**Automated assembly cell with vibratory feeders, for plastic closures**

**Who needs it and why**
- Moulders of three-part closures who now press them together by hand beside the moulding machine. We expect to sell 10 cells a year.

**What it assembles**
- Sleeve: 34 mm across, 16 high, bore 31, the same either way up.
- Insert: 30.6 mm across, 12 high, a cup that drops into the sleeve.
- Cap: 31.2 mm across, 13 high, a cup pressed the last 3 mm until flush with the sleeve.
- Polypropylene, about 2 g each. Lead-ins: 0.8 mm at the feet of insert and cap, 0.5 mm at all mouths.

**Targets**
- 600 closures an hour.
- Seating force up to 500 N.
- A closure without its insert must never reach the good crate.
- Sleeves are tipped in from crates over an edge no higher than 550 mm. Inserts and caps are filled by hand.
- Stations can be reached from front and back without tools.

**Limits**
- Floor space 5.0 x 2.0 m with doors shut; height 2.5 m.
- Mass under 900 kg.
- Moulding hall, 15 to 35 °C.
- Supply: 220 V three-phase, 60 Hz, 16 A plug; connected load 2 kW. Air at 5 bar.
- Guarding and stops to NR 12.

**Cost**
- Works cost under US$ 90,000 a cell. No tooling that ten cells a year cannot carry.

**Who makes it**
- A special-machine builder with its own machining, sheet metal, welding, painting, wiring and fitting, and regional suppliers for castings, forgings, mouldings, gears, grinding, plating, rubber, printed parts and circuit boards.

The designer's answer:

**Six seconds for each closure**

600 an hour leaves 6 s. In that time a sleeve, an insert and a cap have to be placed, the cap pressed and the closure taken out. I first try one arm that does everything. With a 100 mm transfer at 330 mm/s and a 50 mm lift at 300 mm/s, one pick and place takes 2 x 0.30 + 4 x 0.17 s plus the jaws, about 1.35 s. Four of them make 5.4 s, and the press adds 0.6 s. That is the whole 6 s, with nothing left for valves to switch.

So the stations work at the same time, round a six-station dial: sleeve, insert, probe, cap, press, unload. The nests sit at 250 mm radius. I set the sequence in beats of 0.5 and 0.6 s, 5.4 s in all, which gives 667 an hour.

The dial is a 550 mm disc of 15 mm aluminium. With its nests and the flange it has about 0.46 kg m² of inertia. A 60 degree step in 0.8 s peaks near 9 rad/s², so it needs about 4 N m. A bought cam indexer gives 71 N m and locks in dwell by its cam, so I need neither servo nor brake. That also serves the cost aim.

**Pressing at the edge of a disc**

A 40 mm cylinder at 5 bar gives 1,257 mm² x 0.5 N/mm² = 628 N. At 250 mm radius that puts 157 N m of tilt on the indexer. A steel anvil therefore stands under the press station, 0.15 mm below the dial. A 200 mm wide strip of the plate, 160 mm out from the flange, would give about 0.2 mm under that force. The gap closes and the anvil takes the rest. A peel shim sets the gap.

The press tool is 40 mm across, wider than the sleeve. It meets the cap after 46 mm and stops on the sleeve's rim after 49 of its 50 mm, so the rim sets the depth and not the air pressure.

**Placing with 0.2 mm round the insert**

An insert in its sleeve has 0.2 mm all round, so nothing can hold it from outside. The grippers open inside the parts. Their aluminium fingers are halves of a split mandrel with the bore's own radius, and a shoulder pushes the part home. For insert and cap, the lead-ins and the play forgive 1.5 mm. Dowels locate the joints from nest through deck, column and slides to gripper.

Transfers have 20 mm cylinders, 157 N for about 1.3 kg. Lifts have twin 12 mm pistons, 113 N for well under 1 kg. Each loader takes its part from an acetal shuttle that separates one from the queue.

The probe comes down to half the thickness of the insert's floor, so it switches on an insert and not on an empty nest. For a failed closure a ramp slides over the outlet and sends it to a bin.

**Inserts and caps: two bowls**

Both are cups and must arrive mouth up, which is work for vibratory bowls. Each bowl is about 700 mm across, with three tracks banked 6 degrees toward the wall. Ten of each hand a year carry a sand-casting pattern but no metal die, so they are A356 sand castings, faced and drilled. The two are mirror images, so that each feeds toward the dial; the price is a second pattern.

A wedge steers off parts that stand or ride. Two sensors then look down on the track, and a part that lies mouth down is blown back. Six 4 mm leaf springs, leaning 20 degrees, should tune each bowl near 55 Hz. The controllers are settable from 30 to 140 Hz, so the estimate can be corrected.

The bowls stand on their own pedestals and rubber mounts, to keep the shaking off the deck. The enclosure's front corners are stepped to let them in close. The chutes then fall at 23 and 36 degrees into curved, covered run-outs that end level.

**Sleeves: up from the floor**

A third bowl is the obvious choice, and the 550 mm edge rules it out. The pockets lie about 815 mm up, and a bowl like these has its rim 147 mm above its outlet. That makes 960 mm before any fall in the chute. The sleeve needs no turning over either, so belts can feed it.

A cleated belt lifts sleeves from a floor hopper to a flat belt on the roof. It climbs at 50 degrees. At 30 degrees the same 1.84 m rise would take 1.64 m more floor, and the cell would be 6 m long.

On the roof belt a wiper 20 mm up passes a flat sleeve and topples or steers off a standing one. A plough then leaves a 24 mm lane at the open edge, and a second row drops off it. The single file slides into a box tube, 37 x 22 mm inside, where a 34 x 16 sleeve can neither turn nor overlap. What drops off lands in a box, which the operator tips back into the hopper.

Even 10 kg of sleeves hanging on the lift belt ask only 98 N x 0.05 m = 5 N m. The worm gearmotor gives 40, and the roof's gives 20. Worms hold the belts at rest. The two long side guides are HDPE, up to 1,560 mm. Fixed near the middle and slotted elsewhere, they can move 3.3 mm; 15 K of warming takes about 2.3 mm.

**Frame, deck and sheet**

For ten cells a year I saw and tap 40 mm slotted aluminium profile. A welded frame would need fixtures, machining and paint. Slots also let brackets move during setting up. Panes are 5 mm polycarbonate, routed. The deck is 20 mm aluminium, 63 kg; in steel it would weigh 184 kg and take the cell to 900 kg. Chutes and hopper are laser-cut and bent stainless steel, cabinets painted mild steel.

**Power, lines and stops**

The motors are rated 0.8 kW at the shaft, the two magnets 1.08 kVA and the 24 V supply 0.12 kW: 2.0 in all, before the motors' losses. The handling units' air and bus rise through the column's 20 mm bore to valves on the centre plate, so only short lines move. Cables enter the control cabinet through a gland in its floor that has room for 29.

Door locks, stop buttons and the front door's switch form two channels. A stop drops the contactors and the inverters' torque and dumps the air. The locks let go 3 s later.

**Putting it together**

Base frame, deck, indexer and dial come first, then column, handling units and cabinets, while all sides are open. Walls, panes and roof close round them, and doors follow. Each feeder is built on its pedestal and pushed into its corner. The roof conveyor goes on next, then the elevator rolls up on castors and is tied to it by a stay. Drive covers come off sideways with the bowl in place.

**Check against the brief**

- 600 an hour: met by the sequence, 667; the feeding has to be tested.
- 500 N: met, 628 N at 5 bar, which leaves a fifth for friction and pressure drop. Flush cap: met by the tool's stop.
- No closure without insert: not shown. The ramp rests out of the closures' way into the outlet, so the PLC must be programmed to let a failed closure go only once the slide's sensor reports the ramp out; then to be tested.
- Sleeve edge 550 mm: met, 478.
- Inserts and caps by hand: met, the bowls' open rims are 1,275 and 1,293 mm up.
- Reach from front and back: met, each doorway is 610 mm between its posts and 569 beside the lock, and no nest lies over 479 mm in.
- 5.0 x 2.0 x 2.5 m: met, about 4.35 x 1.69 x 2.25.
- 900 kg: estimated at 780; to be weighed.
- 15 to 35 °C: met for the guides' growth, if they are fitted at 20. The heat in the two cabinets, of which only one has a fan, must still be added up.
- Supply: met, about 10 A of the 16: motors 4.3, magnets 5.0, 24 V supply 1. 2 kW: missed, since the ratings reach 2.0 without the motors' losses. Before release the two belts must get smaller gearmotors, sized from friction still to be worked out, which leave less torque to clear a jam; whether they save as much as all three motors lose must then be added up. The model still has the larger gearmotors on both belts.
- NR 12: designed for; the finished cell has to be assessed. Before that I have to work out the drives' run-down against the locks' 3 s, and a guard for the incline's open cleats.
- US$ 90,000: not costed; the parts list must be priced before release. Sawn profile, sand castings, bent sheet and bought axes serve it. Tooling is three casting patterns, two for bowls and one for the feeder base.

Weak spots still open: the bowls' sorting is worked out from sizes only and must be set with real parts. Surplus sleeves need a hand to return them; how often has to be timed.

One I don't leave open is an elevator that could fall on someone before it is tied. It has 127 kg, with its weight 975 mm up. With the front castors on its uprights, 155 mm ahead of that weight, it would stand alone only to a tilt of 8 degrees. The usual 10 take 975 x tan 10 = 172 mm, and 14 more for a castor that has swivelled inward. So the front castors stand before a cross rail that reaches out 60 mm on either side. They are 233 mm ahead of the weight, and the line of castors on the gearmotor's side, the nearer one, passes 200 mm beside it. That holds to 10.8 degrees. The stay still goes on at once.

design.py (build123d, millimetres) builds the pieces and their assembly, and ends with product, the parts list, where each made piece names the folder of its shop programs. Its other words: bodies: what moves as one, the first standing still; joins: how the copies of a body hold; joints: a tree, each at 0 in the pose drawn; stops: copies that meet at the end of a range; couples: gears, screws, belts and cables; springs: their two ends; cables: drawn only; order: each copy with the way it comes from, and how far; show: about six seconds of the product at work; beside: lies by the product; yearly: how many are made in a year; spec: the ratings, loads, sizes and flows of such a product; drives: what moves each axis; tools: tool points with their payload; tolerances: datums, sizes and fits that matter, by piece. Part 1 of 6:

FILE: design.py
"""Assembly cell for plastic closures: glazed enclosure with a six-station dial, two bowl feeders, roof conveyor and cleated elevator."""
from collections import defaultdict, namedtuple
from contextlib import contextmanager
from functools import cache
from math import asin, atan2, cos, degrees, hypot, radians, sin, sqrt, tan

from build123d import *


# ---------------------------------------------------------------- Sizes: slotted profile, slot 8
BAR, DOOR_BAR = 40, 30
HALF = BAR / 2
SLOT_W, CORE_D = 8.2, 6.8
# Module: lip, half width of the cavity, depth of its straight part, depth of the slot, corner radius
SLOTS = {BAR: (4.3, 10, 8, 12, 3), DOOR_BAR: (2.2, 7, 6.2, 9, 2)}
NUT_L, NUT_W, NUT_T = 13, 7.8, 4  # hammer nut
CAP_T = 3
THIN_T, STRUT_T, BRACKET_T, ARM_T, TUBE_WALL = 2, 3, 4, 5, 2  # stock for bent pieces and thin tubes
CUBE_WALL = 5
STRIP_T, STRIP_BARB, STRIP_GAP, STRIP_MIN = 0.8, 0.4, 30, 130  # black slot covers, which stop short of fittings

# ---------------------------------------------------------------- Sizes: enclosure (centre lines of the bars)
LENGTH, DEPTH, HEIGHT = 1720, 1020, 1550
LEFT, RIGHT, FRONT, REAR, TOP = HALF, LENGTH - HALF, HALF, DEPTH - HALF, HEIGHT - HALF
FOOT_H, FOOT_D = 60, 80
LOW_Z, SILL_Z, TRAY_RAIL_Z, WAIST_Z, LINTEL_Z = 200, 500, 720, 1060, 1320
LEG_X, PROP_X = (80, LENGTH - 80), 820
LOW_TIE_X = (160, 670, 1590)
BEARER_X = (420, 880, 1560)
LOCK_POST_X, HINGE_POST_X = 565, 1215
STEP_POST_X, MULLION_X = (220, 1510), (350, 1360)
END_POST_Y, END_MULLION_Y = 420, 340
END_STEP_Y, END_WAIST_Z = {"Left": 180, "Right": 140}, 940
ARM_Z, ARM_L, CHUTE_SEAT_X = 860, 370, {"Left": (265, 295), "Right": (1555, 1525)}
ROOF_TIE_X = 860
ROOF_BARS = ((480, 70), (770, 150), (1450, 245))  # x, overhang at the front
PANE_T, PANE_IN, GASKET_IN = 5, 6, 7.5
DOOR_GAP, HINGE_Z, HANDLE_Z, HANDLE_SPAN = 3, (715, 1340), 1030, 120
HINGE_H, HINGE_T, KNUCKLE_D, DOOR_SWING = 48, 6, 12, 95
SWITCH_T, SWITCH_L = 45, 105
CATCH_Z, LOCK_GAP, LOCK, LOCK_FACE, LOCK_BRACKET_H, TONGUE_AT = 1000, 8, (120, 36, 30), 23, 80, 62  # guard locks inside the doors
# Clear inner guards part the bowls' notches and the tray's opening from the mechanism, and a sheet closes the floor beside the deck
GUARD_X, GUARD_Y, GUARD_Z, GUARD_T, GUARD_R, FLOOR_Y = {"Left": 530, "Right": 1400}, END_POST_Y - HALF - 4, (557, 1508), 4, 10, (400, 968)
GUARDS = {"Left": [(BAR, END_POST_Y + 18), (BAR, GUARD_Y), (GUARD_X["Left"], GUARD_Y), (GUARD_X["Left"], BAR), (LOCK_POST_X + 16, BAR)],
          "Right": [(HINGE_POST_X - 16, BAR), (GUARD_X["Right"], BAR), (GUARD_X["Right"], GUARD_Y), (LENGTH - BAR - GUARD_T, GUARD_Y), (LENGTH - BAR - GUARD_T, END_MULLION_Y - 18)]}
GUARD_SCREW_Z, MULLION_SCREW_Z = (650, 1030, 1410), (1160, 1280)
FOOT_NUT_H = 10.8

# ---------------------------------------------------------------- Sizes: the closure that the cell assembles
# An insert drops into a sleeve, and a cap is pressed 3 mm into both. The sleeve is the same either way up, so nothing has to turn it over
# Across, high, bore, the height over the nest's floor at which it is set down, and the length of its fingers
Component = namedtuple("Component", "d h bore seat finger")
COMPONENTS = {"body": Component(34, 16, 31, 0, 25), "insert": Component(30.6, 12, 27.6, 0, 28), "cap": Component(31.2, 13, 24.2, 6, 23)}
PART_WALL, CAP_RIM, CAP_LEAD, CAP_STEP_D = 1.5, 3, 6, 27.7
FOOT_LEAD, MOUTH_LEAD = 0.8, 0.5  # moulded lead-ins, by which a part finds the bore under it from 1.5 mm off

# ---------------------------------------------------------------- Sizes: deck, dial and stations
DECK_X, DECK_Y, DECK_T = (380, 1675), (100, 975), 20
DECK_Z, DECK_FRONT = SILL_Z + HALF + DECK_T, (915, 46)  # from the duct's end on, the deck closes the floor up to the front sill
DUCT_X, DUCT_Y, TRAY_X, TRAY_H, TRAY_D = (130, 910), 68, (305, 520), 60, 200
DIAL_X, DIAL_Y, DIAL_Z, DIAL_D, DIAL_T = 950, 416, 785, 550, 15
SPIGOT_D, PIN_R = 80, 62  # the indexer's flange
STATIONS = {"body": 150, "insert": 210, "probe": 270, "cap": 330, "press": 30, "unload": 90}
HANDLERS = ("cap", "insert", "body", "unload")
NEST_R, NEST_L, NEST_W, NEST_H, SEAT_Z = 250, 72, 44, 25, 815
POCKET_D, POCKET_DEPTH, POCKET_LEAD = COMPONENTS["body"].d + 0.3, DIAL_Z + DIAL_T + NEST_H - SEAT_Z, 1
TRANSFER, GUIDED_L, GUIDED_W, GUIDED_H = 100, 148, 83, 36  # guided cylinder 20 x 100
TABLE_STROKE, TABLE_L, TABLE_W, TABLE_H, TABLE_NOSE = 50, 95, 50, 32, 9  # slide table 12 x 50
TABLE_HOLES, CARRIAGE_HOLES = (20, 75), (-50, -80)
GRIPPER_Z, GRIPPER_H, JAW_H, JAW_STROKE = 909, 22, 6, 3
FINGER_FOOT, FINGER_BACK, FINGER_ARC, FINGER_LEAD, FINGER_SHOULDER, GRIP = 5, 2, 120, 1, 1.2, 2
CENTRE_PLATE_Z, CENTRE_PLATE_D, CENTRE_PLATE_T, ADAPTER_T = 969, 410, 15, 10
COLUMN_D, COLUMN_BORE, COLUMN_SCREW_R = 50, 20, 17.5  # air and bus cable rise through it
SHUTTLE_Z, POCKET_X, SHELF_T, SHELF_W = 807, -14, 10, 102
POCKET_PLAY, POCKET_FLARE, FENCE_GAP, FENCE_L = 0.2, 3, 0.5, 48
STAND_X, STAND_Y = 45, 48
# A covered run-out bends each bowl's chute level. Its headroom is half a cap's rim, and each floor lies a step under the one before
RUN_R, RUN_LEVEL, RUN_W, RUN_T, RUN_ROOF, RUN_SEAT, HEADROOM, STEP_DOWN = 150, 15, 35.5, 39.5, 5, 12, 1.5, 0.3
RUN_FOOT, RUN_SCREWS, RUN_BACK = (-86, -46), (-92, -74), 5
DOWELS, DOWEL_PLAY, DOWEL_SLIP = {6: (16, 9), 4: (10, 6)}, 0.01, 1  # ISO 2338: long, and how deep it is pressed in
OUTLET_D, OUTLET_L = 60, 340
# The tool meets the cap after 46 mm. It is wider than the sleeve, and stops on its rim after 49, with the cap flush
PRESS_STROKE, PRESS_COLUMN_R, PRESS_HEAD_Z, PRESS_HEAD_T, PRESS_TOOL_D, PRESS_TOOL_L = 50, 320, 930, 20, 40, 40
BARREL_L, ROD_OUT, ROD_THREAD = 155, 30, (12, 1.25, 24)  # ISO 15552, bore 40
ANVIL_GAP, SHIM_T = 0.15, 1  # the shim is peeled to set the gap, which the dial's give under the press closes
# The probe's tip comes down to half the thickness of an insert's floor: it switches on that floor, and not on an empty nest. Its two nuts set it.
PROBE_FACE_R, PROBE_POST, PROBE_TIP = 300, 30, 23
PROBE_Z = SEAT_Z + PART_WALL / 2 + TABLE_STROKE + PROBE_TIP + 6

# ---------------------------------------------------------------- Sizes: cabinets, controls and air
WeldNut, NUT_PILOT_H = namedtuple("WeldNut", "d across high pilot"), 0.7  # DIN 929
WELD_NUTS = {"Weld nut": WeldNut(5, 9, 4, 7), "Stainless weld nut": WeldNut(5, 9, 4, 7), "Small weld nut": WeldNut(3, 7.5, 3, 4.5)}
VENTS, VENT_W = {"Filter fan": (110, -185, 50), "Outlet filter": (-110, 185, 12)}, 92  # place on the cover and depth; they take 115 W away at 8 K
SHEET_T, PANEL_OFF, CABLE_WAY, CABLE_WAY_D, SMALL_WAY_D = 2, 30, (1625, 620), 70, 24
COVER_SCREW_IN, STUD_AT = (70, 21), (120, -60)
ENTRY_RINGS = ((0, 1), (14.5, 9), (26, 19))  # radius and count of the cable entry's holes
DECK_WAYS = {"valves": (1130, 861), "air": (1380, 740), "dial": (1180, 150)}
# x, y and z from and to, the opening in y, and the rails with what they carry
CABINETS = {
    "Control cabinet": ((1420, 1670), (260, 860), (DECK_Z, 1120), (450, 835), (
        (1030, ("Circuit breaker", "Circuit breaker", "Circuit breaker", "Contactor", "Contactor")),
        (855, ("Inverter", "Inverter", "Inverter", "Power supply", "Safety relay")),
        (690, ("PLC", "Terminal strip")))),
    "Feeder cabinet": ((1440, 1670), (425, 805), (1120, 1480), (455, 775), ((1345, ("Feeder controller", "Feeder controller")),)),
}
DEVICES = {  # wide, high, deep, grams, finish, what is ordered
    "Circuit breaker": (54, 82, 72, 330, "white plastic", "circuit breaker, 3 poles, 220 V C10 A"),
    "Contactor": (45, 78, 85, 350, "dark grey plastic", "contactor, 3 poles, 220 V 12 A, coil 24 V"),
    "Inverter": (72, 142, 130, 900, "dark grey plastic", "frequency inverter 220 V 0.4 kW 2.6 A, with safe torque off"),
    "Power supply": (55, 125, 115, 650, "aluminium", "power supply 220 V to 24 V 5 A"),
    "Safety relay": (23, 100, 115, 200, "#e8c818 plastic", "safety relay, two channels, manual reset, with a timed output for guard locks, 24 V"),
    "PLC": (190, 100, 75, 750, "#58646c plastic", "PLC controller 24 V, 64 inputs and 32 outputs"),
    "Terminal strip": (120, 55, 48, 280, "#a8a8a0 plastic", "terminal blocks 2.5 mm2 with earth terminals, 24 ways"),
    "Feeder controller": (110, 160, 110, 1100, "#3c6ca8 paint", "vibratory feeder controller 220 V 6 A, frequency settable from 30 to 140 Hz"),
}
MANIFOLD_AT, ISLAND_R, AIR_UNIT_AT = (1130, 944), 140, (1290, 740)
VALVES, VALVE_W, VALVE_H = {"Deck valves": 8, "Handler valves": 12}, 10.5, 50
BOARD, BOARD_Z, STANDOFF = (140, 58, 1.6), 1208, 10
BOARD_HOLES = [(x, y) for x in (-65, 10, 65) for y in (-24, 24)]
RELAYS, RELAY_PITCH, SUPPLY_X, INPUT_X, TERMINAL_Y = 4, 22, -52, -30, 22
BEACON_AT, BEACON_BOX, BEACON_D, BEACON_Z = (LEFT, 940), (76, 65), 70, (1700, 1767, 1811, 1835)
PANEL_Z, ISOLATOR_Z, ISOLATOR = 1250, 900, (90, 130, 75)  # both at the rear
STOP_BOX, STOP_Y, STOP_AT = (64, 70), 300, 420  # further stops on both end walls, by the bowls, and over the hopper
SILL_BOX, SILL_BOX_X, DECK_BOX, DECK_BOX_AT = (90, 56, 55), 935, (80, 60, 190), (1630, 80)  # terminal boxes

# ---------------------------------------------------------------- Sizes: bowl feeders
# Centre, height of the feet, hand (1 feeds anticlockwise), turn of the pedestal, side of the maker's plate
FEEDERS = {"Left": (-135, -65, 55, -1, 10, 235), "Right": (1785, -165, 73, 1, 27, 252)}
AIR_BLOCK_AT, FED = {"Left": 335, "Right": 400}, {"Left": "insert", "Right": "cap"}
TIE_LEGS = {"Left": ((1, 1), (1, 0)), "Right": ((-1, 1), (0, 1))}  # the leg that is tied, and its face
PEDESTAL_SPAN, PEDESTAL_LEG, PEDESTAL_D, PEDESTAL_T, RUNG_Z = 260, 715, 490, 20, (330, 290)
MOUNT_R, MOUNT_D, MOUNT_H = 188, 50, 20
RECESS_R, RECESS_H = 168, 53
DRIVE_D, BASE_TOP, TABLE_Z, TABLE_T = 430, 105, 268, 20
COVER_Z, COVER_T, COVER_HOLE_D = (85, 264), 1.5, 13
COVER_START, COVER_ARC = -105, 179.5  # two halves with open seams
PLATE_R, PLATE_ANGLE, PLATE_H, PLATE_T = DRIVE_D / 2 + 0.1, 33, 82, 1
PLATE_RIVET_D, PLATE_RIVET_IN, LEAD_ANGLE = 3, 5, -31
PACKS, PACK_R, LEAN, THROW = 3, 150, 20, 0.25  # the greatest throw in degrees each way, of which feeding takes half
LEAF_L, LEAF_W, LEAF_T, LEAF_SPAN, SPACER_T, CLAMP_T, CLAMP_L = 139, 40, 4, 116, 1, 8, 26
CLAMP_HEEL = 30.2
BLOCK, BLOCK_L, BLOCK_HOLES = 40, 95, (56, 80)
BLOCK_TOE = (LEAF_T + SPACER_T / 2) / cos(radians(LEAN)) - (TABLE_Z - BASE_TOP) / 2 * tan(radians(LEAN))
MAGNET_JACK, ARMATURE_T, AIR_GAP = 5, 26, 1.5
BOWL_R, BOWL_STEP, BOWL_RISE, BOWL_H, BOWL_WALL, BOWL_FLOOR, BOSS_H = 170, 50, 46, 197, 6, 8, 27
BANK = tan(radians(6))  # floor and tracks fall outward, so that the parts keep to the wall as the spiral widens
CONE_R = 68
CONE_H = BOWL_FLOOR + BANK * (BOWL_R + BOWL_STEP - BOWL_WALL - CONE_R)  # where the floor's cone meets the boss
BOSS = ((0, BOSS_H), (25, BOSS_H), (CONE_R - 2, CONE_H + 1), (CONE_R + 2, CONE_H - 1))
BOWL_SCREWS, BOWL_SCREW_R, SPOT_FACE = 6, 110, 3  # a ring of screws in the floor passes the drive's torque to the bowl
RAMP_TURN = 0.04  # a ramp leads from the floor onto the start of the track
DRAFT = tan(radians(1.5))
OUTLET_TURN, OUTLET_Z, OUTLET_WALL, OUTLET_TAPER = 0.275, 50, 42, 6  # the outer track falls to the chute, and narrows to its width
OUTLET_DROP = 0.6  # it starts a step under the top track, and loses its bank on the way
RIB_TURNS, RIB_T = (0.4, 0.567, 0.733, 0.9), 12
JET_TURNS, WIPER_TURN = (0.88, 0.93, 0.98), 0.65
WIPER_R, WIPER_BACK, WIPER_L, WIPER_ANGLE, WIPER_T, WIPER_GAP = 335, 80, 100, 28, 20, 7
WIPER_H, WIPER_FOOT = 48, 24  # its foot narrows the track to one row
SORTER_LIFT, SORTER_H, SORTER_IN, SORTER_L = 26, 34, 22, 33  # a sensor's bracket over the track, and its barrel
SHADE_ENDS, SHADE_Z = (70, 22), (-6, 58)  # the right bowl's screen: how far it runs on past the brackets, and its edges
CHARGE = (1.2, 1.23, 1.3, 1.42, 1.45, 1.55, 2.04, 2.08, 2.14, 2.17, 2.22, 2.26, 2.29, 2.33, 2.36, 2.39, 2.45, 2.5, 2.56, 2.72, 2.8)
TRACK_W, TRACK_T, RAIL_GAP, RAIL_START, RAIL_FLARE, CHUTE_LIFT = 35, 2, 1, 60, (35, 12), 6
SIGHT_D = 8  # the queue sensor looks out through the floor of an empty chute

# ---------------------------------------------------------------- Sizes: roof conveyor and elevator, along and across their common line
LINE_AT, LINE_TURN = (295, -31), -8
BEAM = 3 * BAR
ROLLER_D, DRUM_WALL, HUB_T, BELT_T, BED_T, SHAFT_D = 100, 5, 20, 2, 2, 25
CROWN, CROWN_SHARE = 0.4, 0.25  # each drum tapers by so much a side over this share of its belt's width at either end
BEARING = (20, 47, 14)  # 6204
FLANGE_SPAN, FLANGE_T, FLANGE_HOLE, BUSH_COLLAR, BEARING_PLATE_T = 99, 14, 11, 1.6, 6  # two-bolt flange bearing 205
GEAR_OFF, GEAR_W, COLLAR_L, KEY, KEY_DEPTH = 46, 78, 12, (8, 7, 40), 4  # worm gearmotors on DIN 6885 keys
ROOF_L, ROOF_W, ROOF_Z, ROOF_BELT = 1660, 490, 1662, 400
ROOF_IDLE_X, ROOF_DRIVE_X, TAKE_UP, TAKE_UP_T = 55, 1590, (35, 85), 5
ROOF_BED_X, ROOF_BED_L = (470, 1175), 700
# The sleeves leave the back of the belt flat and in single file, into a box tube in which they can neither turn nor overlap
FEED_W, FEED_H, FEED_T, FEED_R, FEED_LEAD, FEED_SLOPE, ROOF_CHUTE_L = 40, 25, 1.5, 75, 10, 30, 50
FEED_JOINT_Z, FEED_GAP, FEED_SENSOR_Z, SOCKET = 1590, 2, 1300, (45, 30)
FEED_END = (Pos(-TABLE_STROKE, 0) * Location(LINE_AT, LINE_TURN).inverse() * Location((DIAL_X, DIAL_Y), STATIONS["body"]) * Pos(NEST_R + TRANSFER, 0)).position
FEED_LIP = Vector(FEED_END.X, ROOF_W - BAR + 1, ROOF_Z + ROLLER_D / 2 - 2)
FEED_WAY, FEED_UP = (Vector(way).rotate(Axis.X, -FEED_SLOPE) for way in ((0, 1, 0), (0, 0, 1)))
FEED_BEND = FEED_LIP + FEED_WAY * (ROOF_CHUTE_L + FEED_LEAD) + FEED_UP * (FEED_H / 2 - FEED_T - FEED_R) + Vector(0, FEED_R)
# First a wiper topples the sleeves that stand or ride on others, or steers them off the belt. The plough then leaves only a narrow lane along the belt's
# open edge, so that a second row drops off with no wall to arch against. An apron leads all that drops into a box
ROOF_GAP, NOTCH_Y, PLOUGH_ANGLE, PLOUGH_H, LANE_W, LANE_L = (round(FEED_END.X) - 23, 610), 22, 30, 50, 24, 130
SWEEP_END, SWEEP_GAP, SWEEP_H, OVERFLOW_BOX = 490, 20, 90, (400, 300, 75)
GUIDES = {"Near": (0, 1560, 0), "Short": (0, ROOF_GAP[0], 1), "Far": (ROOF_GAP[1], 1560, 1)}  # from, to, side
ANGLE_W, ANGLE_H, ANGLE_T, GUIDE_H, GUIDE_T, GUIDE_LOW, GUIDE_SCREW_UP = 30, 63, 3, 116, 15, 78, 32
WARM_SLIP, WARM_SPAN = 6, 200  # guides and hood grow with warmth: screws further than the span from the fixed one stand in slots
SWEEP_Y, LANE_Y = (ANGLE_W + GUIDE_T, ROOF_W - ANGLE_W - GUIDE_T - THIN_T), ROOF_W - ANGLE_W - GUIDE_T - THIN_T - LANE_W
SWEEP_RUN, PLOUGH_END = round((SWEEP_Y[1] - SWEEP_Y[0]) / tan(radians(PLOUGH_ANGLE))), ROOF_GAP[0] + 2
PLOUGH_X, SWEEP_X, APRON_X = PLOUGH_END + LANE_L + SWEEP_RUN, SWEEP_END + SWEEP_RUN, (round(FEED_END.X) + 25, ROOF_GAP[1] - 2)
HOOD_L, HOOD_T, HOOD_Z, HOOD_SCREW_IN, HOOD_SCREW_UP = 1200, 3, (1790, 1930, 1995), 90, 22
LIFT_W, LIFT_BELT, INCLINE, INCLINE_L, FOOT_X = 376, 280, 50, 2400, 3050
RAIL_Z, UPRIGHT_X, TAIL_X, RAIL_END = 260, 2320, 3390, 3470
TAIL_SLOT = TAIL_X - UPRIGHT_X - BAR, 60, SHAFT_D + 3
POST_X, POST_Z, CROSS_OUT = 3270, (72, 415), 60  # the front castors stand before the ends of a cross rail that reaches out on either side
CLEAT_PITCH, CLEAT_H, CLEAT_T, CLEAT_W = 180, 40, 5, 226
SKIRT_T, SKIRT_LOW, SKIRT_END, SKIRT_SCREWS = 3, -130, 2200, (85, 1180)
LIFT_BED_AT, LIFT_BED_L = (640, 1720), 1050
WHEEL_D, WHEEL_T, HOPPER_TOP, HOPPER_SCREWS = 120, 22, 478, (3180, 3310)
TAIL_TAKE_UP, CLEAT_GAP = (TAIL_SLOT[1] - SHAFT_D) / 2, 5.5  # the cleats clear the hopper's back with the tail roller drawn right out
HOPPER_LOW, HOPPER_BACK = RAIL_Z + 28, TAIL_X + TAIL_TAKE_UP + ROLLER_D / 2 + BELT_T + CLEAT_H + CLEAT_GAP + SKIRT_T
# Liners cover the wheels and close the lanes beside the cleats, and side rails carry them on up the incline. A slope with a flap closes the hopper's floor
# ahead of the tail roller, which runs in a guard that is a finger's gap clear of the cleats
LINER_Y, LINER_X, LINER_Z, LINER_GAP, LIP_SCREW_Z = CLEAT_W / 2 + 3, 3033, (421, 436, 452), 3, HOPPER_TOP - 9
SIDE_RAIL, SIDE_RAIL_AT, SIDE_RAIL_UP = (30, 40), (85, 2385), 36
SLOPE_ANGLE, SLOPE_L, FLAP, FLAP_T, FLAP_CLAMP_W = 36, 105, (81, 230), 3, 22
TAIL_GUARD_X, TAIL_GUARD_Z, TAIL_GUARD_SCREWS = 3300, RAIL_Z - ROLLER_D / 2 - BELT_T - CLEAT_H - 28, (3320, 3450)
SPOUT_AT, SPOUT_FLOOR = 2305, ((1356, 1808), (1455, 1925))
SPOUT_SIDE = ((1530, 2020), (1590, 2088), (1572, 2103), (1505, 2048), (1400, 2110), (1241, 2110), (1229, 1990), (1270, 1808))
STAY_X, STAY_AT, STAY_W, STAY_T = 1230, 2270, 25, 10

# ---------------------------------------------------------------- Sizes: cable ways
DROPS = {"press": (1270, 520), "probe": (1010, 125), "Left": (200, 360), "Right": (1600, 225)}  # where lines go down
ARCH_Z = (1070, 1180, 1200)
TUBE_LOOPS = ((55, 90), (45, 40), (22, 0))  # how far each jet's tube hangs above its outlet, and its rise on the way round
PLUG_D, PLUG_L, COUPLING_D, MAGNET_CABLE_D = 60, 140, 16, 7
EARTH_AT = (BEARER_X[2], 720, SILL_Z - HALF)

# ---------------------------------------------------------------- Standard fasteners
PITCH = {3: 0.5, 4: 0.7, 5: 0.8, 6: 1, 8: 1.25, 10: 1.5, 12: 1.75, 16: 2, 20: 1.5, 22: 1}
CLEAR = {3: 3.4, 4: 4.5, 5: 5.5, 6: 6.6, 8: 9, 10: 11, 12: 13.5, 16: 17.5}
TAP_DRILL = {3: 2.5, 4: 3.3, 5: 4.2, 6: 5, 8: 6.8, 10: 8.5, 12: 10.2, 16: 14}
STANDARDS = {"Cap screw": "ISO4762", "Button screw": "ISO7380", "Hex bolt": "ISO4017", "Set screw": "ISO4026"}
HEADS = {  # across, high, key
    "Cap screw": {3: (5.5, 3, 2.5), 4: (7, 4, 3), 5: (8.5, 5, 4), 6: (10, 6, 5), 8: (13, 8, 6), 10: (16, 10, 8), 12: (18, 12, 10)},
    "Button screw": {4: (7.6, 2.2, 2.5), 5: (9.5, 2.75, 3), 6: (10.5, 3.3, 4), 8: (14, 4.4, 5)},
    "Hex bolt": {6: (10, 4, 0), 8: (13, 5.3, 0), 10: (16, 6.4, 0), 12: (18, 7.5, 0), 16: (24, 10, 0)},
}

X, Y, Z = Vector(1, 0, 0), Vector(0, 1, 0), Vector(0, 0, 1)
UP = (Align.CENTER, Align.CENTER, Align.MIN)
DOWN = (Align.CENTER, Align.CENTER, Align.MAX)

# ================================================================ The lists that the layout fills
# A hole in its piece's coordinates. kind: "clear", "seat" (a counterbore), "ream" or "tap"; a blind tapped hole has its pilot drilled deeper.
Bore = namedtuple("Bore", "at way kind d depth blind")
PLACES, BORES, BODIES, BARS, PANES = defaultdict(list), defaultdict(list), defaultdict(list), {}, {}
JOINS, JOINTS, DRIVES, COUPLES, STOPS, SPRINGS, TOOLS, CABLES = [], [], [], [], [], [], [], []
STRIPS, OBLONGS, cable_ends, nuts_fitted = {}, {}, {}, []
STEPS, FRAMES, RIDERS = [[]], [Location()], ["frame"]


def numbers(v):
    return [round(c, 4) + 0.0 for c in v]


def spot(*p):
    """A point of the frame in use, in the cell's coordinates."""
    return (FRAMES[-1] * Pos(*p)).position


def heading(v):
    return spot(v) - spot(0, 0, 0)


def facing(at, z, x=None):
    """The place at a point whose own z and x point as given."""
    z = Vector(z).normalized()
    return Location(Plane(Vector(at), x if x is not None else (X if abs(z.X) < 0.01 else Z.cross(z)), z))


def piece_of(copy):
    return copy.rpartition("-")[0]


def place_of(copy):
    return PLACES[piece_of(copy)][int(copy.rpartition("-")[2]) - 1]


@contextmanager
def within(place=Location(), body=None):
    """Lay out in a local frame, and on a moving body."""
    FRAMES.append(FRAMES[-1] * place)
    RIDERS.append(body or RIDERS[-1])
    yield
    FRAMES.pop()
    RIDERS.pop()


def way_in(way, travel, then=None, **words):
    """A piece comes from way; then is a second straight move, further out."""
    if then is None:
        return {"from": numbers(heading(way)), "travel": travel, **words}
    return {"path": [numbers(heading(way) * travel), numbers(heading(then))], **words}


@contextmanager
def aside(name, way, travel, then=None):
    """What is put inside is built on the bench, and then brought in as one."""
    STEPS.append([])
    yield
    steps = STEPS.pop()
    STEPS[-1] += [{"group": name, "steps": steps}, {"put": ["@" + name], **way_in(way, travel, then)}]


def copy_at(name, place, body=None):
    PLACES[name].append(FRAMES[-1] * (place if isinstance(place, Location) else Pos(*place)))
    copy = f"{name}-{len(PLACES[name])}"
    BODIES[body or RIDERS[-1]].append(copy)
    return copy


def step(copies, way=Z, travel=60, **words):
    STEPS[-1].append({"put": list(copies), **(words if "in_place" in words else way_in(way, travel, **words))})


def put(name, place, way=Z, travel=60, body=None, **words):
    """One copy, with its step in the order of assembly."""
    copy = copy_at(name, place, body)
    step([copy], way, travel, **words)
    return copy


def bore(copy, at, way, kind, d, depth, blind=False):
    """Note a hole in a piece, where the layout needs it."""
    back = place_of(copy).inverse() * FRAMES[-1]
    start, end = (back * Pos(Vector(at))).position, (back * Pos(Vector(at) + way)).position
    new = Bore(Vector(numbers(start)), Vector(numbers(end - start)).normalized(), kind, d, round(depth, 2), blind)
    ends = lambda b: b.at + b.way * (b.depth / 2)
    if not any(old[2:4] == new[2:4] and (ends(old) - ends(new)).length < 0.05 for old in BORES[piece_of(copy)]):
        BORES[piece_of(copy)].append(new)


def screws(kind, d, length, points, way, through, into, wall=None, sunk=0, travel=0, then=None, lock=None):
    """Screws that enter at the points along way, pass the (copy, thickness) pairs and end in a tapped hole: blind, or through a wall of that thickness.

    Unless lock says otherwise, those that ride on a moving body or clamp less than their diameter have thread lock."""
    copies = []
    for at in map(Vector, points):
        if sunk:
            bore(through[0][0], at, way, "seat", HEADS[kind][d][0] + (0.5 if kind == "Button screw" else 1), sunk)
        grip = 0
        for copy, thickness in through:
            if copy:
                bore(copy, at + way * grip, way, "clear", CLEAR[d], thickness)
            grip += thickness
        if into:
            bore(into, at + way * grip, way, "tap", d, wall or sunk + length - grip + 2 * PITCH[d], not wall)
        locked = (grip - sunk < d or RIDERS[-1] != "frame") if lock is None else lock
        copies.append(copy_at(f"{kind} M{d}x{length}" + ", thread lock" * locked, facing(at + way * sunk, -way)))
    step(copies, -way, travel or length + sunk + 2, then=then)
    return copies


def slot_nuts(points, way, along, module=BAR):
    """Hammer nuts, dropped into a slot at points of the bar's face and turned a quarter."""
    for at in map(Vector, points):
        nuts_fitted.append(spot(at))
        put("Hammer nut", facing(at + way * SLOTS[module][0], way, way.cross(along)), -way, 15,
            turn={"at": numbers(spot(at)), "axis": numbers(heading(way)), "angle": 90})


def slot_screws(points, way, through, module=BAR, kind="Button screw", sunk=0, **words):
    """M6 screws into the hammer nuts at these points of a bar's face."""
    grip = sum(thickness for _, thickness in through)
    length = max(n for n in (8, 10, 12, 14, 16, 20, 25, 30, 35, 40, 45, 50) if n <= grip - sunk + SLOTS[module][3] - 0.5)
    return screws(kind, 6, length, [Vector(p) - way * grip for p in points], way, through, None, sunk=sunk, **words)


def fasten(name, place, points, way, along, thickness, comes=None, **words):
    """A piece on the face of a bar, held by hammer nuts and screws at the points."""
    slot_nuts(points, way, along)
    copy = put(name, place, -way if comes is None else comes)
    slot_screws(points, way, [(copy, thickness)], **words)
    return copy


def unit(names, place, bodies, way=Z, travel=60):
    """The fixed and the moving parts of one bought unit."""
    copies = [copy_at(name, place, body) for name, body in zip(names, bodies)]
    step(copies, way, travel)
    return copies


def workpiece(name, place, on):
    copy = put(name, place, Z, 30)
    JOINS.append([copy, on, "rests"])
    return copy


def joint(name, kind, on, at, axis, span=None, **words):
    JOINTS.append({"name": name, "type": kind, "on": on, "moves": name, "at": numbers(spot(*at)), "axis": numbers(heading(axis)), **({"range": span} if span else {}), **words})


def drive(name, by, rated, peak, speed, **words):
    DRIVES.append({"joint": name, "by": list(by), "rated": rated, "peak": peak, "speed": speed, **words})


# ================================================================ Features that many pieces share
def drilled(name):
    """Cut the holes that the layout notes for a piece; threads are plain, at the major diameter."""
    cutters = []
    for hole in BORES[name]:
        plane = Plane(hole.at, z_dir=hole.way)
        cutters.append(Solid.make_cylinder(hole.d / 2, hole.depth + 0.5 * (1 if hole.blind or hole.kind == "seat" else 2), plane.offset(-0.5)))
        if hole.kind == "tap" and hole.blind:
            cutters.append(Solid.make_cylinder(TAP_DRILL[hole.d] / 2, hole.depth + 2 * PITCH[hole.d], plane))
    if name in OBLONGS:
        plane, d, depth = OBLONGS[name]
        with BuildSketch(plane.offset(-0.5), mode=Mode.PRIVATE) as slot:
            SlotCenterToCenter(DOWEL_SLIP, d)
        cutters.append(Solid.extrude(slot.sketch.face(), plane.z_dir * (depth + 1)))
    if cutters:
        add(cutters, mode=Mode.SUBTRACT, clean=False)


def block(x0, x1, y0, y1, z0, z1, mode=Mode.ADD):
    add(Solid.make_box(x1 - x0, y1 - y0, z1 - z0, Plane((x0, y0, z0))), mode=mode)


def rod(d, start, way, length, mode=Mode.ADD):
    add(Solid.make_cylinder(d / 2, length, Plane(start, z_dir=way)), mode=mode)


def outline(points, plane=Plane.XY, radius=0):
    with BuildSketch(plane) as sketch:
        Polygon(*points, align=None)
        if radius:
            fillet(sketch.vertices(), radius)
    return sketch.sketch


def turned(points):
    """A body of revolution about z, from its (radius, z) outline."""
    revolve(outline(points, Plane.XZ), Axis.Z)


def folded(points, t, plane, radii=None):
    """The section of a bent sheet: its outer face runs through the points, the metal lies to the left, inside radii are one thickness unless given."""
    path = [Vector(p) for p in points]
    ways = [(b - a).normalized() for a, b in zip(path, path[1:])]
    sides = [Z.cross(w) for w in ways]
    other = [p + (m + n) * (t / (1 + m.dot(n))) for p, m, n in zip(path, [sides[0], *sides], [*sides, sides[-1]])]
    with BuildSketch(plane) as sketch:
        Polygon(*[(p.X, p.Y) for p in path + other[::-1]], align=None)
        for k in range(1, len(path) - 1):
            r = radii[k - 1] if radii else t
            for corner, radius in zip((path[k], other[k]), (r + t, r) if ways[k - 1].cross(ways[k]).Z > 0 else (r, r + t)):
                fillet(sketch.vertices().sort_by_distance(corner)[0], radius)
    return sketch.sketch


def plate(name, points, t, radius=0):
    """A flat piece on z = 0, with its holes."""
    with BuildPart() as part:
        extrude(outline(points, radius=radius), t, dir=Z)
        drilled(name)
    return part.part


def bent(name, points, t, width, radii=None):
    """A bent strip: its section in x and z, its width about y = 0."""
    with BuildPart() as part:
        extrude(folded(points, t, Plane.XZ, radii), width / 2, both=True)
        drilled(name)
    return part.part


def round_piece(name, points):
    """A piece of revolution about z, with its holes."""
    with BuildPart() as part:
        turned(points)
        drilled(name)
    return part.part


def pin_outline(d, length, edge=0.5):
    return [(0, 0), (d / 2 - edge, 0), (d / 2, edge), (d / 2, length - edge), (d / 2 - edge, length), (0, length)]


def tube_outline(d, wall, length):
    return corners(d / 2 - wall, d / 2, 0, length)


def disc(name, d, t, hole=0):
    with BuildPart() as part:
        Cylinder(d / 2, t, align=UP)
        if hole:
            Hole(hole / 2)
        drilled(name)
    return part.part


def hex_nut(d, across, high):
    with BuildPart() as part:
        with BuildSketch():
            RegularPolygon(across / 2, 6, major_radius=False)
            Circle(d / 2, mode=Mode.SUBTRACT)
        extrude(amount=high)
    return part.part


def corners(x0, x1, y0, y1):
    return [(x0, y0), (x1, y0), (x1, y1), (x0, y1)]


def ring(radius, count, start=0, z=0):
    return [Vector(radius * cos(a), radius * sin(a), z) for a in (radians(start + 360 * k / count) for k in range(count))]


@cache
def profile_section(module, cells):
    """Slotted profile, cells modules long in y."""
    lip, wide, straight, deep, corner = SLOTS[module]
    h, floor = module / 2, wide - (deep - straight)
    side = [(SLOT_W / 2, 1), (SLOT_W / 2, -lip), (wide, -lip), (wide, -straight), (floor, -deep)]
    slot = side + [(-x, y) for x, y in side[::-1]]
    centres = [(k - (cells - 1) / 2) * module for k in range(cells)]
    mouths = [Location((0, cells * h), 0), Location((0, -cells * h), 180), *[Location((s * h, y), -90 * s) for y in centres for s in (1, -1)]]
    with BuildSketch() as sketch:
        RectangleRounded(module, cells * module, corner)
        with Locations(*mouths):
            Polygon(*slot[::-1], align=None, mode=Mode.SUBTRACT)
        with Locations(*[(0, y) for y in centres]):
            Circle(CORE_D / 2, mode=Mode.SUBTRACT)
        if module == BAR:
            with GridLocations(30, cells * module - 10, 2, 2):
                Rectangle(5.5, 5.5, mode=Mode.SUBTRACT)
            for y in centres[1:]:
                with Locations((0, y - h)):
                    Rectangle(32, 15, mode=Mode.SUBTRACT)
    return sketch.sketch


def cut_bar(name):
    """A length of profile along z from 0, with its mitres, holes and tapped cores."""
    module, cells, length, mitres = BARS[name]
    with BuildPart() as part:
        spare = [module * cells if angle else 0 for angle in mitres]
        extrude(Pos(0, 0, -spare[0]) * profile_section(module, cells), length + sum(spare), clean=False)
        for z, sign, angle in ((0, 1, mitres[0]), (length, -1, mitres[1])):
            if angle:
                split(bisect_by=Plane((0, 0, z), z_dir=Vector(0, -tan(radians(angle)), 1) * sign))
        drilled(name)
    return part.part


def cut_pane(name):
    """A pane that reaches into the slots all round its opening; its corners are clipped to pass the joints."""
    width, height, _ = PANES[name]
    with BuildPart() as part:
        with BuildSketch() as sketch:
            Rectangle(width + 2 * PANE_IN, height + 2 * PANE_IN)
            chamfer(sketch.vertices(), 2 * PANE_IN + 1)
        extrude(amount=PANE_T / 2, both=True)
        drilled(name)
    return part.part


def gasket_of(name):
    """Black channel edging round a pane, which fills the slot; pads near its corners seat on the slot's floor."""
    width, height, module = PANES[name]
    with BuildPart() as part:
        with BuildSketch():
            with GridLocations(width - 36, 0, 2, 1):
                Rectangle(16, height + 2 * SLOTS[module][3])
            with GridLocations(0, height - 36, 1, 2):
                Rectangle(width + 2 * SLOTS[module][3], 16)
        extrude(amount=PANE_T / 2, both=True)
        for reach, clip, thick, mode in ((GASKET_IN, 2 * GASKET_IN, SLOT_W, Mode.ADD), (PANE_IN, 2 * PANE_IN + 1, PANE_T, Mode.SUBTRACT), (-2, 4, 2 * SLOT_W, Mode.SUBTRACT)):
            with BuildSketch() as sketch:
                Rectangle(width + 2 * reach, height + 2 * reach)
                chamfer(sketch.vertices(), clip)
            extrude(amount=thick / 2, both=True, mode=mode)
    return part.part


def bar(name, start, end, way=Z, travel=60, module=BAR, cells=1, flat=None, mitres=(0, 0)):
    """A profile between two points of its centre line; flat is its own x, square to its wide side."""
    start, end = Vector(start), Vector(end)
    BARS[name] = (module, cells, round((end - start).length, 1), mitres)
    return put(name, facing(start, end - start, flat), way, travel)


def butt(rail, post, at, way, module=BAR, thick=None):
    """A butt joint: an M8 screw, sunk in the post's slot, goes along way into the rail's core. at is on the post's centre line."""
    thick = thick or module
    screws("Button screw", 8, thick + 10, [Vector(at) - way * (thick / 2)], way, [(post, thick)], rail, sunk=SLOTS[module][3] + 0.5)


def pane(name, a, b, normal, way=Z, travel=None, module=BAR):
    """A glazed opening between two opposite corners."""
    a, b = Vector(a), Vector(b)
    across = X if abs(normal.X) < 0.5 else Y
    PANES[name] = abs((b - a).dot(across)), abs((b - a).dot(normal.cross(across))), module
    with aside(f"{name} {len(PLACES[name]) + 1}", way, travel or abs((b - a).dot(way)) + 20):
        copy = put(name, facing((a + b) / 2, normal, across))
        put(name + " gasket", facing((a + b) / 2, normal, across), in_place="wound")  # pushed on round the edge
    return copy


def slot_covers(copy, way, span=None):
    """Black strips snap into the slots of the bar's face that looks along way, between the fittings on it."""
    (module, cells, length, _), place = BARS[piece_of(copy)], place_of(copy)
    out = (place.inverse() * Pos(place.position + way)).position
    start, end = span or (0, length)
    nuts = [(place.inverse() * Pos(at)).position for at in nuts_fitted]
    mouths = [out * (module / 2) + Y * ((k - (cells - 1) / 2) * module) for k in range(cells)] if abs(out.X) > 0.5 else [out * (cells * module / 2)]
    for mouth in mouths:
        taken = sorted(n.Z for n in nuts if hypot(n.X - mouth.X, n.Y - mouth.Y) < 1 and start < n.Z < end)
        for a, b in zip([start] + [z + STRIP_GAP for z in taken], [z - STRIP_GAP for z in taken] + [end]):
            if b - a >= STRIP_MIN:
                run = 10 * int((b - a) / 10)
                name = f"{'Slot' if module == BAR else 'Door slot'} cover {run}"
                STRIPS[name] = module, run
                body = next(body for body, copies in BODIES.items() if copy in copies)
                JOINS.append([put(name, place * facing(mouth + Z * ((a + b) / 2), out, Z), way, 12, body), copy, "snap"])


def end_cap(on, at, way, name="End cap", flat=None):
    JOINS.append([put(name, facing(at, way, flat), way, 20), on, "press"])  # its peg has crush ribs


def levelling_foot(leg, x, y, z):
    bore(leg, (x, y, z), Z, "tap", 12, 56, True)
    with aside(f"foot {len(PLACES['Levelling foot']) + 1}", -Z, 60):
        put("Levelling foot", (x, y, 0))
        put("Foot nut", (x, y, z - FOOT_NUT_H), Z, 65)


# ================================================================ Layout: base frame
SILL_TOP, UNDER_TOP = SILL_Z + HALF, TOP - HALF
sills = {"front": bar("Front sill", (0, FRONT, SILL_Z), (LENGTH, FRONT, SILL_Z))}
for x in BEARER_X:
    butt(bar("Cross rail", (x, BAR, SILL_Z), (x, DEPTH - BAR, SILL_Z)), sills["front"], (x, FRONT, SILL_Z), Y)
for side, x in (("Left", LEFT), ("Right", RIGHT)):
    sills[x] = bar(f"{side} sill", (x, BAR, SILL_Z), (x, DEPTH - BAR, SILL_Z))
    butt(sills[x], sills["front"], (x, FRONT, SILL_Z), Y)
sills["rear"] = bar("Rear sill", (BAR, REAR, SILL_Z), (LENGTH - BAR, REAR, SILL_Z), Y)
for k, x in enumerate(BEARER_X, 1):
    butt(f"Cross rail-{k}", sills["rear"], (x, REAR, SILL_Z), -Y)


def cube(name, at, ways, way):
    """A three-way connector whose bars leave along the three ways."""
    x, y, z = ways
    return put(name, facing(at, z, x if x.cross(y).dot(z) > 0 else y), way)


def cube_screw(rail, at, way):
    screws("Button screw", 8, 25, [Vector(at) + way * (HALF - CUBE_WALL)], way, [(None, CUBE_WALL)], rail, travel=65)


for x, inward in ((LEFT, X), (RIGHT, -X)):
    cube("Corner cube", (x, REAR, SILL_Z), (inward, -Y, Z), -inward)
    cube_screw(sills["rear"], (x, REAR, SILL_Z), inward)
    cube_screw(sills[x], (x, REAR, SILL_Z), -Y)
    end_cap(sills["front"], (x - inward.X * HALF, FRONT, SILL_Z), -inward)
low_rails = []
for y, sill in ((FRONT, sills["front"]), (REAR, sills["rear"])):
    prop = bar("Prop", (PROP_X, y, LOW_Z + HALF), (PROP_X, y, SILL_Z - HALF), -Z)
    butt(prop, sill, (PROP_X, y, SILL_Z), -Z)
    low_rails.append(bar("Low rail", (LEG_X[0] + HALF, y, LOW_Z), (LEG_X[1] - HALF, y, LOW_Z), -Z))
    butt(prop, low_rails[-1], (PROP_X, y, LOW_Z), Z)
    for x, inward in zip(LEG_X, (X, -X)):
        leg = bar("Leg", (x, y, FOOT_H), (x, y, SILL_Z - HALF), -inward, flat=inward)
        butt(leg, sill, (x, y, SILL_Z), -Z)
        butt(low_rails[-1], leg, (x, y, LOW_Z), inward)
        levelling_foot(leg, x, y, FOOT_H)
for x in LOW_TIE_X:
    tie = bar("Cross rail", (x, BAR, LOW_Z), (x, DEPTH - BAR, LOW_Z), -Z)
    butt(tie, low_rails[0], (x, FRONT, LOW_Z), Y)
    butt(tie, low_rails[1], (x, REAR, LOW_Z), -Y)


# ================================================================ Layout: deck, dial and stations
DIAL = Pos(DIAL_X, DIAL_Y)
bearer_points = [(x, y, SILL_TOP) for x in BEARER_X for y in (DECK_Y[0] + 30, DECK_Y[1] - 30)]
deck = fasten("Deck", (0, 0, SILL_TOP), bearer_points, -Z, Y, DECK_T, kind="Cap screw", sunk=6.5)


def stand(copy, d, points, length=40):
    """Screws from under the deck into the foot of a post."""
    screws("Cap screw", d, length, [(x, y, SILL_TOP) for x, y in points], Z, [(deck, DECK_T)], copy)


def dowels(points, way, into, depth, d=6):
    """Dowels that are pressed into reamed holes of a piece's face, and stand out along way."""
    length, sunk = DOWELS[d]
    for p in map(Vector, points):
        bore(into, p, -way, "ream", d, depth)
        JOINS.append([put(f"Dowel {d}x{length}", facing(p - way * sunk, way), way, 20), into, "press"])
    return points, way, d


def located(copy, pins, depth):
    """The reamed holes by which a piece slips over those dowels."""
    points, way, d = pins
    for p in points:
        bore(copy, p, way, "ream", d + DOWEL_PLAY, depth)
    return copy


def oblong(copy, at, way, along, d, depth):
    """A hole that holds a dowel only across its length."""
    OBLONGS[piece_of(copy)] = Plane(place_of(copy).inverse() * FRAMES[-1] * facing(at, way, along)), d + DOWEL_PLAY, depth


def slotted(copy, pins, depth):
    """A bought unit has a round hole for the first dowel and an oblong one for the second, so that their distance is free."""
    (first, second), way, d = pins
    located(copy, ([first], way, d), depth)
    oblong(copy, second, way, Vector(second) - Vector(first), d, depth)


def doweled(name, at, points, lower, below, above):
    """A piece set down over 6 mm dowels that are tight in the lower one; below and above are the depths of their holes."""
    pins = dowels(points, Z, lower, below)
    return located(put(name, at), pins, above)


def slide_table(name, place, on, way):
    """A slide table that travels along its own x; its mounting face is z = 0."""
    pair = unit(("Slide table body", "Slide table carriage"), place, (on, name), way)
    with within(place):
        joint(name, "slide", on, (0, 0, TABLE_H / 2), X, [0, TABLE_STROKE])
        cable_ends[name] = [(on, spot(-TABLE_L, y, 10), heading(-X)) for y in (-14, 14, 0)]
    drive(name, pair, 110, 110, 300)
    return pair


def flank(part):
    """From the pocket's middle to the shuttle's side, which runs just clear of the fence."""
    return COMPONENTS[part].d / 2 + POCKET_PLAY - FENCE_GAP


def pocket_z(part):
    """A part is picked up half a millimetre higher than it is set down."""
    return SEAT_Z + COMPONENTS[part].seat + 0.5


def shuttle_h(part):
    """The pocket is as deep as its part is high."""
    return pocket_z(part) + COMPONENTS[part].h - SHUTTLE_Z


def handling_unit(name, plate_copy):
    """Radial transfer, lift and gripper, along local x from the dial's axis."""
    transfer, lift, face = f"{name} transfer", f"{name} lift", NEST_R - TABLE_H / 2
    part = name if name in COMPONENTS else "cap"  # the unloader takes a closure by its cap
    back, axis_z = face - ADAPTER_T, CENTRE_PLATE_Z + GUIDED_H / 2
    pins = dowels([(back - 30, -16, CENTRE_PLATE_Z), (back - 120, 16, CENTRE_PLATE_Z)], Z, plate_copy, CENTRE_PLATE_T, 4)
    body, carriage = unit(("Guided cylinder body", "Guided cylinder carriage"), Pos(back, 0, CENTRE_PLATE_Z), ("frame", transfer))
    slotted(body, pins, 5)
    screws("Cap screw", 5, 45, [(back - 30, 16, CENTRE_PLATE_Z + GUIDED_H), (back - 120, -16, CENTRE_PLATE_Z + GUIDED_H)], -Z, [(body, GUIDED_H)], plate_copy, CENTRE_PLATE_T)
    joint(transfer, "slide", "frame", (back, 0, axis_z), X, [0, TRANSFER])
    drive(transfer, (body, carriage), 150, 150, 330)
    cable_ends[transfer] = [("frame", spot(back - x, 0, CENTRE_PLATE_Z + GUIDED_H), Z) for x in (30, 130, 80)]
    with aside(f"{name} head", X, 60):
        with within(body=transfer):
            adapter = put("Lift adapter", facing((back, 0, axis_z), X, Y))
            slotted(carriage, dowels([(back, y, axis_z) for y in (-14, 14)], -X, adapter, ADAPTER_T, 4), 5)
            pins = dowels([(face, y, GRIPPER_Z + GRIPPER_H + TABLE_NOSE + s) for y, s in zip((18, -18), TABLE_HOLES)], X, adapter, ADAPTER_T, 4)
            table = slide_table(lift, facing((face, 0, GRIPPER_Z + GRIPPER_H + TABLE_NOSE), X, -Z), transfer, X)
            slotted(table[0], pins, 5)
            screws("Cap screw", 5, 10, [(back, 0, GRIPPER_Z + GRIPPER_H + TABLE_NOSE + s) for s in TABLE_HOLES], X, [(adapter, ADAPTER_T)], table[0], sunk=5.5)
        with within(body=lift):
            pins = dowels([(NEST_R, y, GRIPPER_Z + GRIPPER_H) for y in (-20, 20)], -Z, table[1], 6, 4)
        jaws = [f"{name} jaw {k}" for k in (1, 2)]
        at = Pos(NEST_R, 0, GRIPPER_Z)
        parts = [copy_at("Gripper body", at, lift), *[copy_at(piece, at * Rot(0, 0, turn), jaw) for piece, turn, jaw in zip(("Gripper jaw", "Gripper counter jaw"), (0, 180), jaws)]]
        step(parts, -Z)
        slotted(parts[0], pins, 5)
        with within(at, lift):
            screws("Cap screw", 4, 25, [(11.5, 18, 0), (-11.5, -18, 0)], Z, [(parts[0], GRIPPER_H)], table[1], TABLE_NOSE - 1, sunk=4.5)
            cable_ends[f"{name} gripper"] = [(lift, spot(0, y, 11), heading(Y * (y / 26))) for y in (-26, 26)] + [(lift, spot(11, 26, 11), heading(Y))]
            for turn, jaw, copy in zip((0, 180), jaws, parts[1:]):
                with within(Rot(0, 0, turn), jaw):
                    finger = put(f"{part.title()} finger", (0, 0, -JAW_H), -Z)
                    screws("Cap screw", 3, 10, [(x, 19, -JAW_H - FINGER_FOOT) for x in (-3.5, 3.5)], Z, [(finger, FINGER_FOOT)], copy, JAW_H)
                    joint(jaw, "slide", lift, (0, 10, 0), Y, [0, JAW_STROKE])
        drive(jaws[0], parts[:2], 30, 30, 60)
        COUPLES.append({"follows": jaws[1], "drive": jaws[0], "ratio": 1, "between": [parts[2], parts[1]], "unit": True})
        TOOLS.append({"on": finger, "at": numbers(spot(NEST_R, -COMPONENTS[part].bore / 4, GRIPPER_Z - JAW_H - FINGER_FOOT - COMPONENTS[part].finger)), "payload_kg": 0.05})
    with within(body=transfer):
        screws("Cap screw", 5, 20, [(face, y, axis_z) for y in (-33, 33)], -X, [(adapter, ADAPTER_T)], carriage, 10)

def slide_stand(name, nose, stays=None):
    """A level slide table on a post, which travels along local x; nose is where its body ends, and stays sets what the rear screw holds on the shelf."""
    z, x, y = SHUTTLE_Z - TABLE_H, nose - STAND_X, -STAND_Y
    post = bar("Slide post", (x, y, DECK_Z), (x, y, z - SHELF_T), cells=2, flat=Y)
    stand(post, 8, [(x - HALF, y), (x + HALF, y)])
    with aside(f"{name} shelf", Y if name == "reject gate" else Z, 40):
        shelf = put("Slide shelf", (nose, 0, z - SHELF_T))
        table = slide_table(name, Pos(nose, 0, z), "frame", Z)
        screws("Cap screw", 5, 10, [(nose - s, 0, z - SHELF_T) for s in TABLE_HOLES], Z, [(shelf, SHELF_T)], table[0], sunk=5.5)
    screws("Cap screw", 8, 30, [(x + HALF, y, z)], -Z, [(shelf, SHELF_T)], post)
    held = [(stays(z), STRUT_T)] if stays else []
    screws("Cap screw", 8, 30, [(x - HALF, y, z + STRUT_T * len(held))], -Z, [*held, (shelf, SHELF_T)], post, lock=bool(held))
    return table[1], shelf


def escapement(part, stays=None):
    """A shuttle takes one part from the track's end along a fence to the gripper's place, the local origin, and its flank holds the next one back."""
    name, nose, high = f"{part} escapement", -TABLE_STROKE - POCKET_X, shuttle_h(part)
    carriage, shelf = slide_stand(name, nose, stays)
    with within(Pos(nose, 0, SHUTTLE_Z), name):
        shuttle = put(f"{part.title()} shuttle", (0, 0, 0))
        screws("Cap screw", 5, 16, [(x, 0, high) for x in CARRIAGE_HOLES], -Z, [(shuttle, high)], carriage, 9, sunk=high - 9)
        workpiece("Sleeve" if part == "body" else f"Yellow {part}", (POCKET_X, 0, pocket_z(part) - SHUTTLE_Z), shuttle)
    return shelf


def station(name):
    return DIAL * Rot(0, 0, STATIONS[name])


def pick_up(name):
    """Where a handling unit's stroke ends outside the dial; x is the way that the slide under it travels."""
    return Location((station(name) * Pos(NEST_R + TRANSFER, 0)).position, {"body": LINE_TURN, "insert": -90, "cap": 90, "unload": 0}[name])


def track_end(part):
    """Where the run-out's floor ends, seen from the gripper's place: x is the way that the parts go, y is up."""
    return facing((-TABLE_STROKE, -flank(part) - FENCE_GAP, pocket_z(part) + STEP_DOWN), X, Y)


def on_run(angle, above=0, back=0):
    """A point over the run-out's floor, so far up its curve and then straight on."""
    return Vector(-RUN_LEVEL, RUN_R) + Vector(-back, above - RUN_R).rotate(Axis.Z, -angle)


@cache
def chute_line(side):
    """The floor of a bowl's chute, from 3 mm off the bowl's outlet and 1 lower to the run-out's curve, and the angle at which it falls."""
    (x, _, foot_h, hand, *_), place = FEEDERS[side], pick_up(FED[side]) * track_end(FED[side])
    centre = (place * Pos(-RUN_LEVEL, RUN_R)).position
    start = Vector(x - hand * 3, centre.Y, foot_h + PEDESTAL_LEG + PEDESTAL_T + TABLE_Z + TABLE_T + OUTLET_Z - 1)
    span = centre - start
    fall = degrees(asin((RUN_R - STEP_DOWN) / span.length) - atan2(span.Z, abs(span.X)))
    return start, (place * Pos(on_run(fall, STEP_DOWN, 0.5))).position, fall


def run_out(side, shelf):
    """The run-out stands on the shelf and roofs the pocket. The fence closes its open side, and then the pocket on its way to the gripper."""
    part, fall = FED[side], chute_line(side)[2]
    with within(track_end(part) * Pos(0, 0, RUN_W / 2)):
        with aside(f"{part} run-out", Y, 70):
            copy, fence = put(f"{part.title()} run-out", (0, 0, 0)), put(f"{part.title()} fence", (0, 0, 0))
            screws("Button screw", 4, 10, [on_run(f * fall, -8) + Z * THIN_T for f in (0.35, 0.85)], -Z, [(fence, THIN_T)], copy)
        under = SHUTTLE_Z - TABLE_H - SHELF_T - track_end(part).position.Z
        screws("Cap screw", 6, 20, [(y - track_end(part).position.Y, under, -RUN_T / 2) for y in RUN_SCREWS], Y, [(shelf, SHELF_T)], copy)


def weld_nuts(sheet, points, way, t=SHEET_T, name="Weld nut"):
    """Nuts, piloted in holes that enter the sheet at the points, and projection-welded behind them."""
    for at in map(Vector, points):
        bore(sheet, at + way * t, -way, "clear", WELD_NUTS[name].pilot, t)
        JOINS.append([put(name, facing(at + way * t, way), way, 15), sheet, "weld"])


def queue_sensor(name, track, at, way, t):
    """It looks through the track's wall, and stops what feeds the track when that is full."""
    weld_nuts(track, [at], way, t, "Stainless weld nut")
    seat = at + way * (t + WELD_NUTS["Stainless weld nut"].high)
    put("Queue sensor", facing(seat, way), way, 20)
    cable_ends[name] = spot(seat + way * 18), heading(way)


def feed_track(z):
    """The sleeves come down from the roof on edge, in a box tube that turns them flat in front of the shuttle. Its foot goes under the shelf's rear screw."""
    top = Vector(-TABLE_STROKE, FEED_BEND.Y - FEED_END.Y, FEED_JOINT_Z - FEED_GAP)
    with aside("feed track", Z, 60):
        track = put("Feed track", facing(top, Y, -Z))
        foot = put("Feed track foot", facing((-TABLE_STROKE - FEED_W / 2, -STAND_Y, z), Z, -X), -X, 20)
        fence = put("Body fence", track_end("body") * Pos(0, COMPONENTS["body"].h / 2, FEED_W / 2), X, 20)
        JOINS.extend([[foot, track, "weld"], [fence, track, "weld"]])
        # The sensor sits in the narrow wall: the sleeves' rims are 21 mm from it at most, and the far wall is beyond its range
        queue_sensor("Feed track", track, Vector(top.X - FEED_W / 2 + FEED_T, top.Y, FEED_SENSOR_Z), -X, FEED_T)
    return foot


with within(DIAL):
    # Dowels locate every joint between a nest and its gripper: indexer and column on the deck, the centre plate, and each slide on the one before
    column_pins = dowels(ring(COLUMN_SCREW_R, 2, 0, DECK_Z), Z, deck, DECK_T)
    indexer_pins = dowels([(x, 30, DECK_Z) for x in (-105, 105)], Z, deck, DECK_T)
    indexer = unit(("Indexer case", "Indexer flange"), Pos(0, 0, DECK_Z), ("frame", "dial"))
    slotted(indexer[0], indexer_pins, 20)
    screws("Cap screw", 10, 35, [(x, y, DECK_Z + 20) for x, y in corners(-105, 105, -40, 105)], -Z, [(indexer[0], 20)], deck, DECK_T, travel=230)
    joint("dial", "hinge", "frame", (0, 0, DIAL_Z), Z)  # it turns one way only, 60 degrees in 0.8 s, and the cam locks it between steps
    drive("dial", indexer, 71, 110, 130)
    cable_ends["dial"] = spot(135, -235, DECK_Z + 180), Z
with within(station("press")):
    put("Anvil shim", (NEST_R, 0, DECK_Z))
    screws("Cap screw", 10, 40, [(NEST_R, 0, SILL_TOP)], Z, [(deck, DECK_T), (None, SHIM_T)], put("Anvil", (NEST_R, 0, DECK_Z + SHIM_T)))
with within(DIAL, "dial"):
    (pin,), *_ = dowels([(PIN_R, 0, DIAL_Z)], Z, indexer[1], 10)
    dial = put("Dial", (0, 0, DIAL_Z))
    oblong(dial, pin, Z, X, 6, DIAL_T)  # the spigot centres it, and the dowel only clocks it
    screws("Cap screw", 8, 30, ring(PIN_R, 4, 45, DIAL_Z + DIAL_T), -Z, [(dial, DIAL_T)], indexer[1])
    for angle in STATIONS.values():
        with within(Rot(0, 0, angle) * Pos(NEST_R, 0, DIAL_Z + DIAL_T)):
            nest = doweled("Nest", (0, 0, 0), [(s * 11, s * 27, 0) for s in (1, -1)], dial, DIAL_T, NEST_H)
            screws("Cap screw", 6, 30, [(-s * 10, s * 27, NEST_H) for s in (1, -1)], -Z, [(nest, NEST_H)], dial, DIAL_T, sunk=6.5)
            if angle in (STATIONS["probe"], STATIONS["press"]):
                _, insert = [workpiece(part, (0, 0, NEST_H - POCKET_DEPTH), nest) for part in ("Sleeve", "White insert")]
            if angle == STATIONS["press"]:
                workpiece("Yellow cap", (0, 0, NEST_H - POCKET_DEPTH + COMPONENTS["cap"].seat), insert)
with within(DIAL):
    column = located(put("Centre column", (0, 0, DECK_Z), Z, 280), column_pins, 10)
    stand(column, 6, [(p.X, p.Y) for p in ring(COLUMN_SCREW_R, 4, 45)], 35)
    column_top = CENTRE_PLATE_Z - CENTRE_PLATE_T
    centre_plate = doweled("Centre plate", (0, 0, column_top), ring(COLUMN_SCREW_R, 2, 0, column_top), column, 10, CENTRE_PLATE_T)
    screws("Cap screw", 6, 30, ring(COLUMN_SCREW_R, 4, 45, CENTRE_PLATE_Z), -Z, [(centre_plate, CENTRE_PLATE_T)], column)
    bore(deck, (0, 0, DECK_Z), -Z, "clear", COLUMN_BORE, DECK_T)
    bore(centre_plate, (0, 0, CENTRE_PLATE_Z), -Z, "clear", COLUMN_BORE, CENTRE_PLATE_T)
with within(pick_up("body")):
    escapement("body", feed_track)
for side, name in FED.items():
    with within(pick_up(name)):
        run_out(side, escapement(name))
with within(pick_up("unload")):
    bore(deck, (0, 0, DECK_Z), -Z, "clear", OUTLET_D + 0.2, DECK_T)
    JOINS.append([put("Outlet tube", (0, 0, SHUTTLE_Z - 37 - OUTLET_L), Z, OUTLET_L), deck, "glue"])
    carriage, _ = slide_stand("reject gate", -95)
    with within(Pos(-95, 0, SHUTTLE_Z), "reject gate"):
        screws("Button screw", 5, 10, [(x, 0, THIN_T) for x in CARRIAGE_HOLES], -Z, [(put("Reject ramp", (0, 0, 0)), THIN_T)], carriage, 9)
    JOINS.append([put("Reject bin", (115, 0, DECK_Z)), deck, "rests"])
for name in HANDLERS:
    with within(station(name)):
        handling_unit(name, centre_plate)
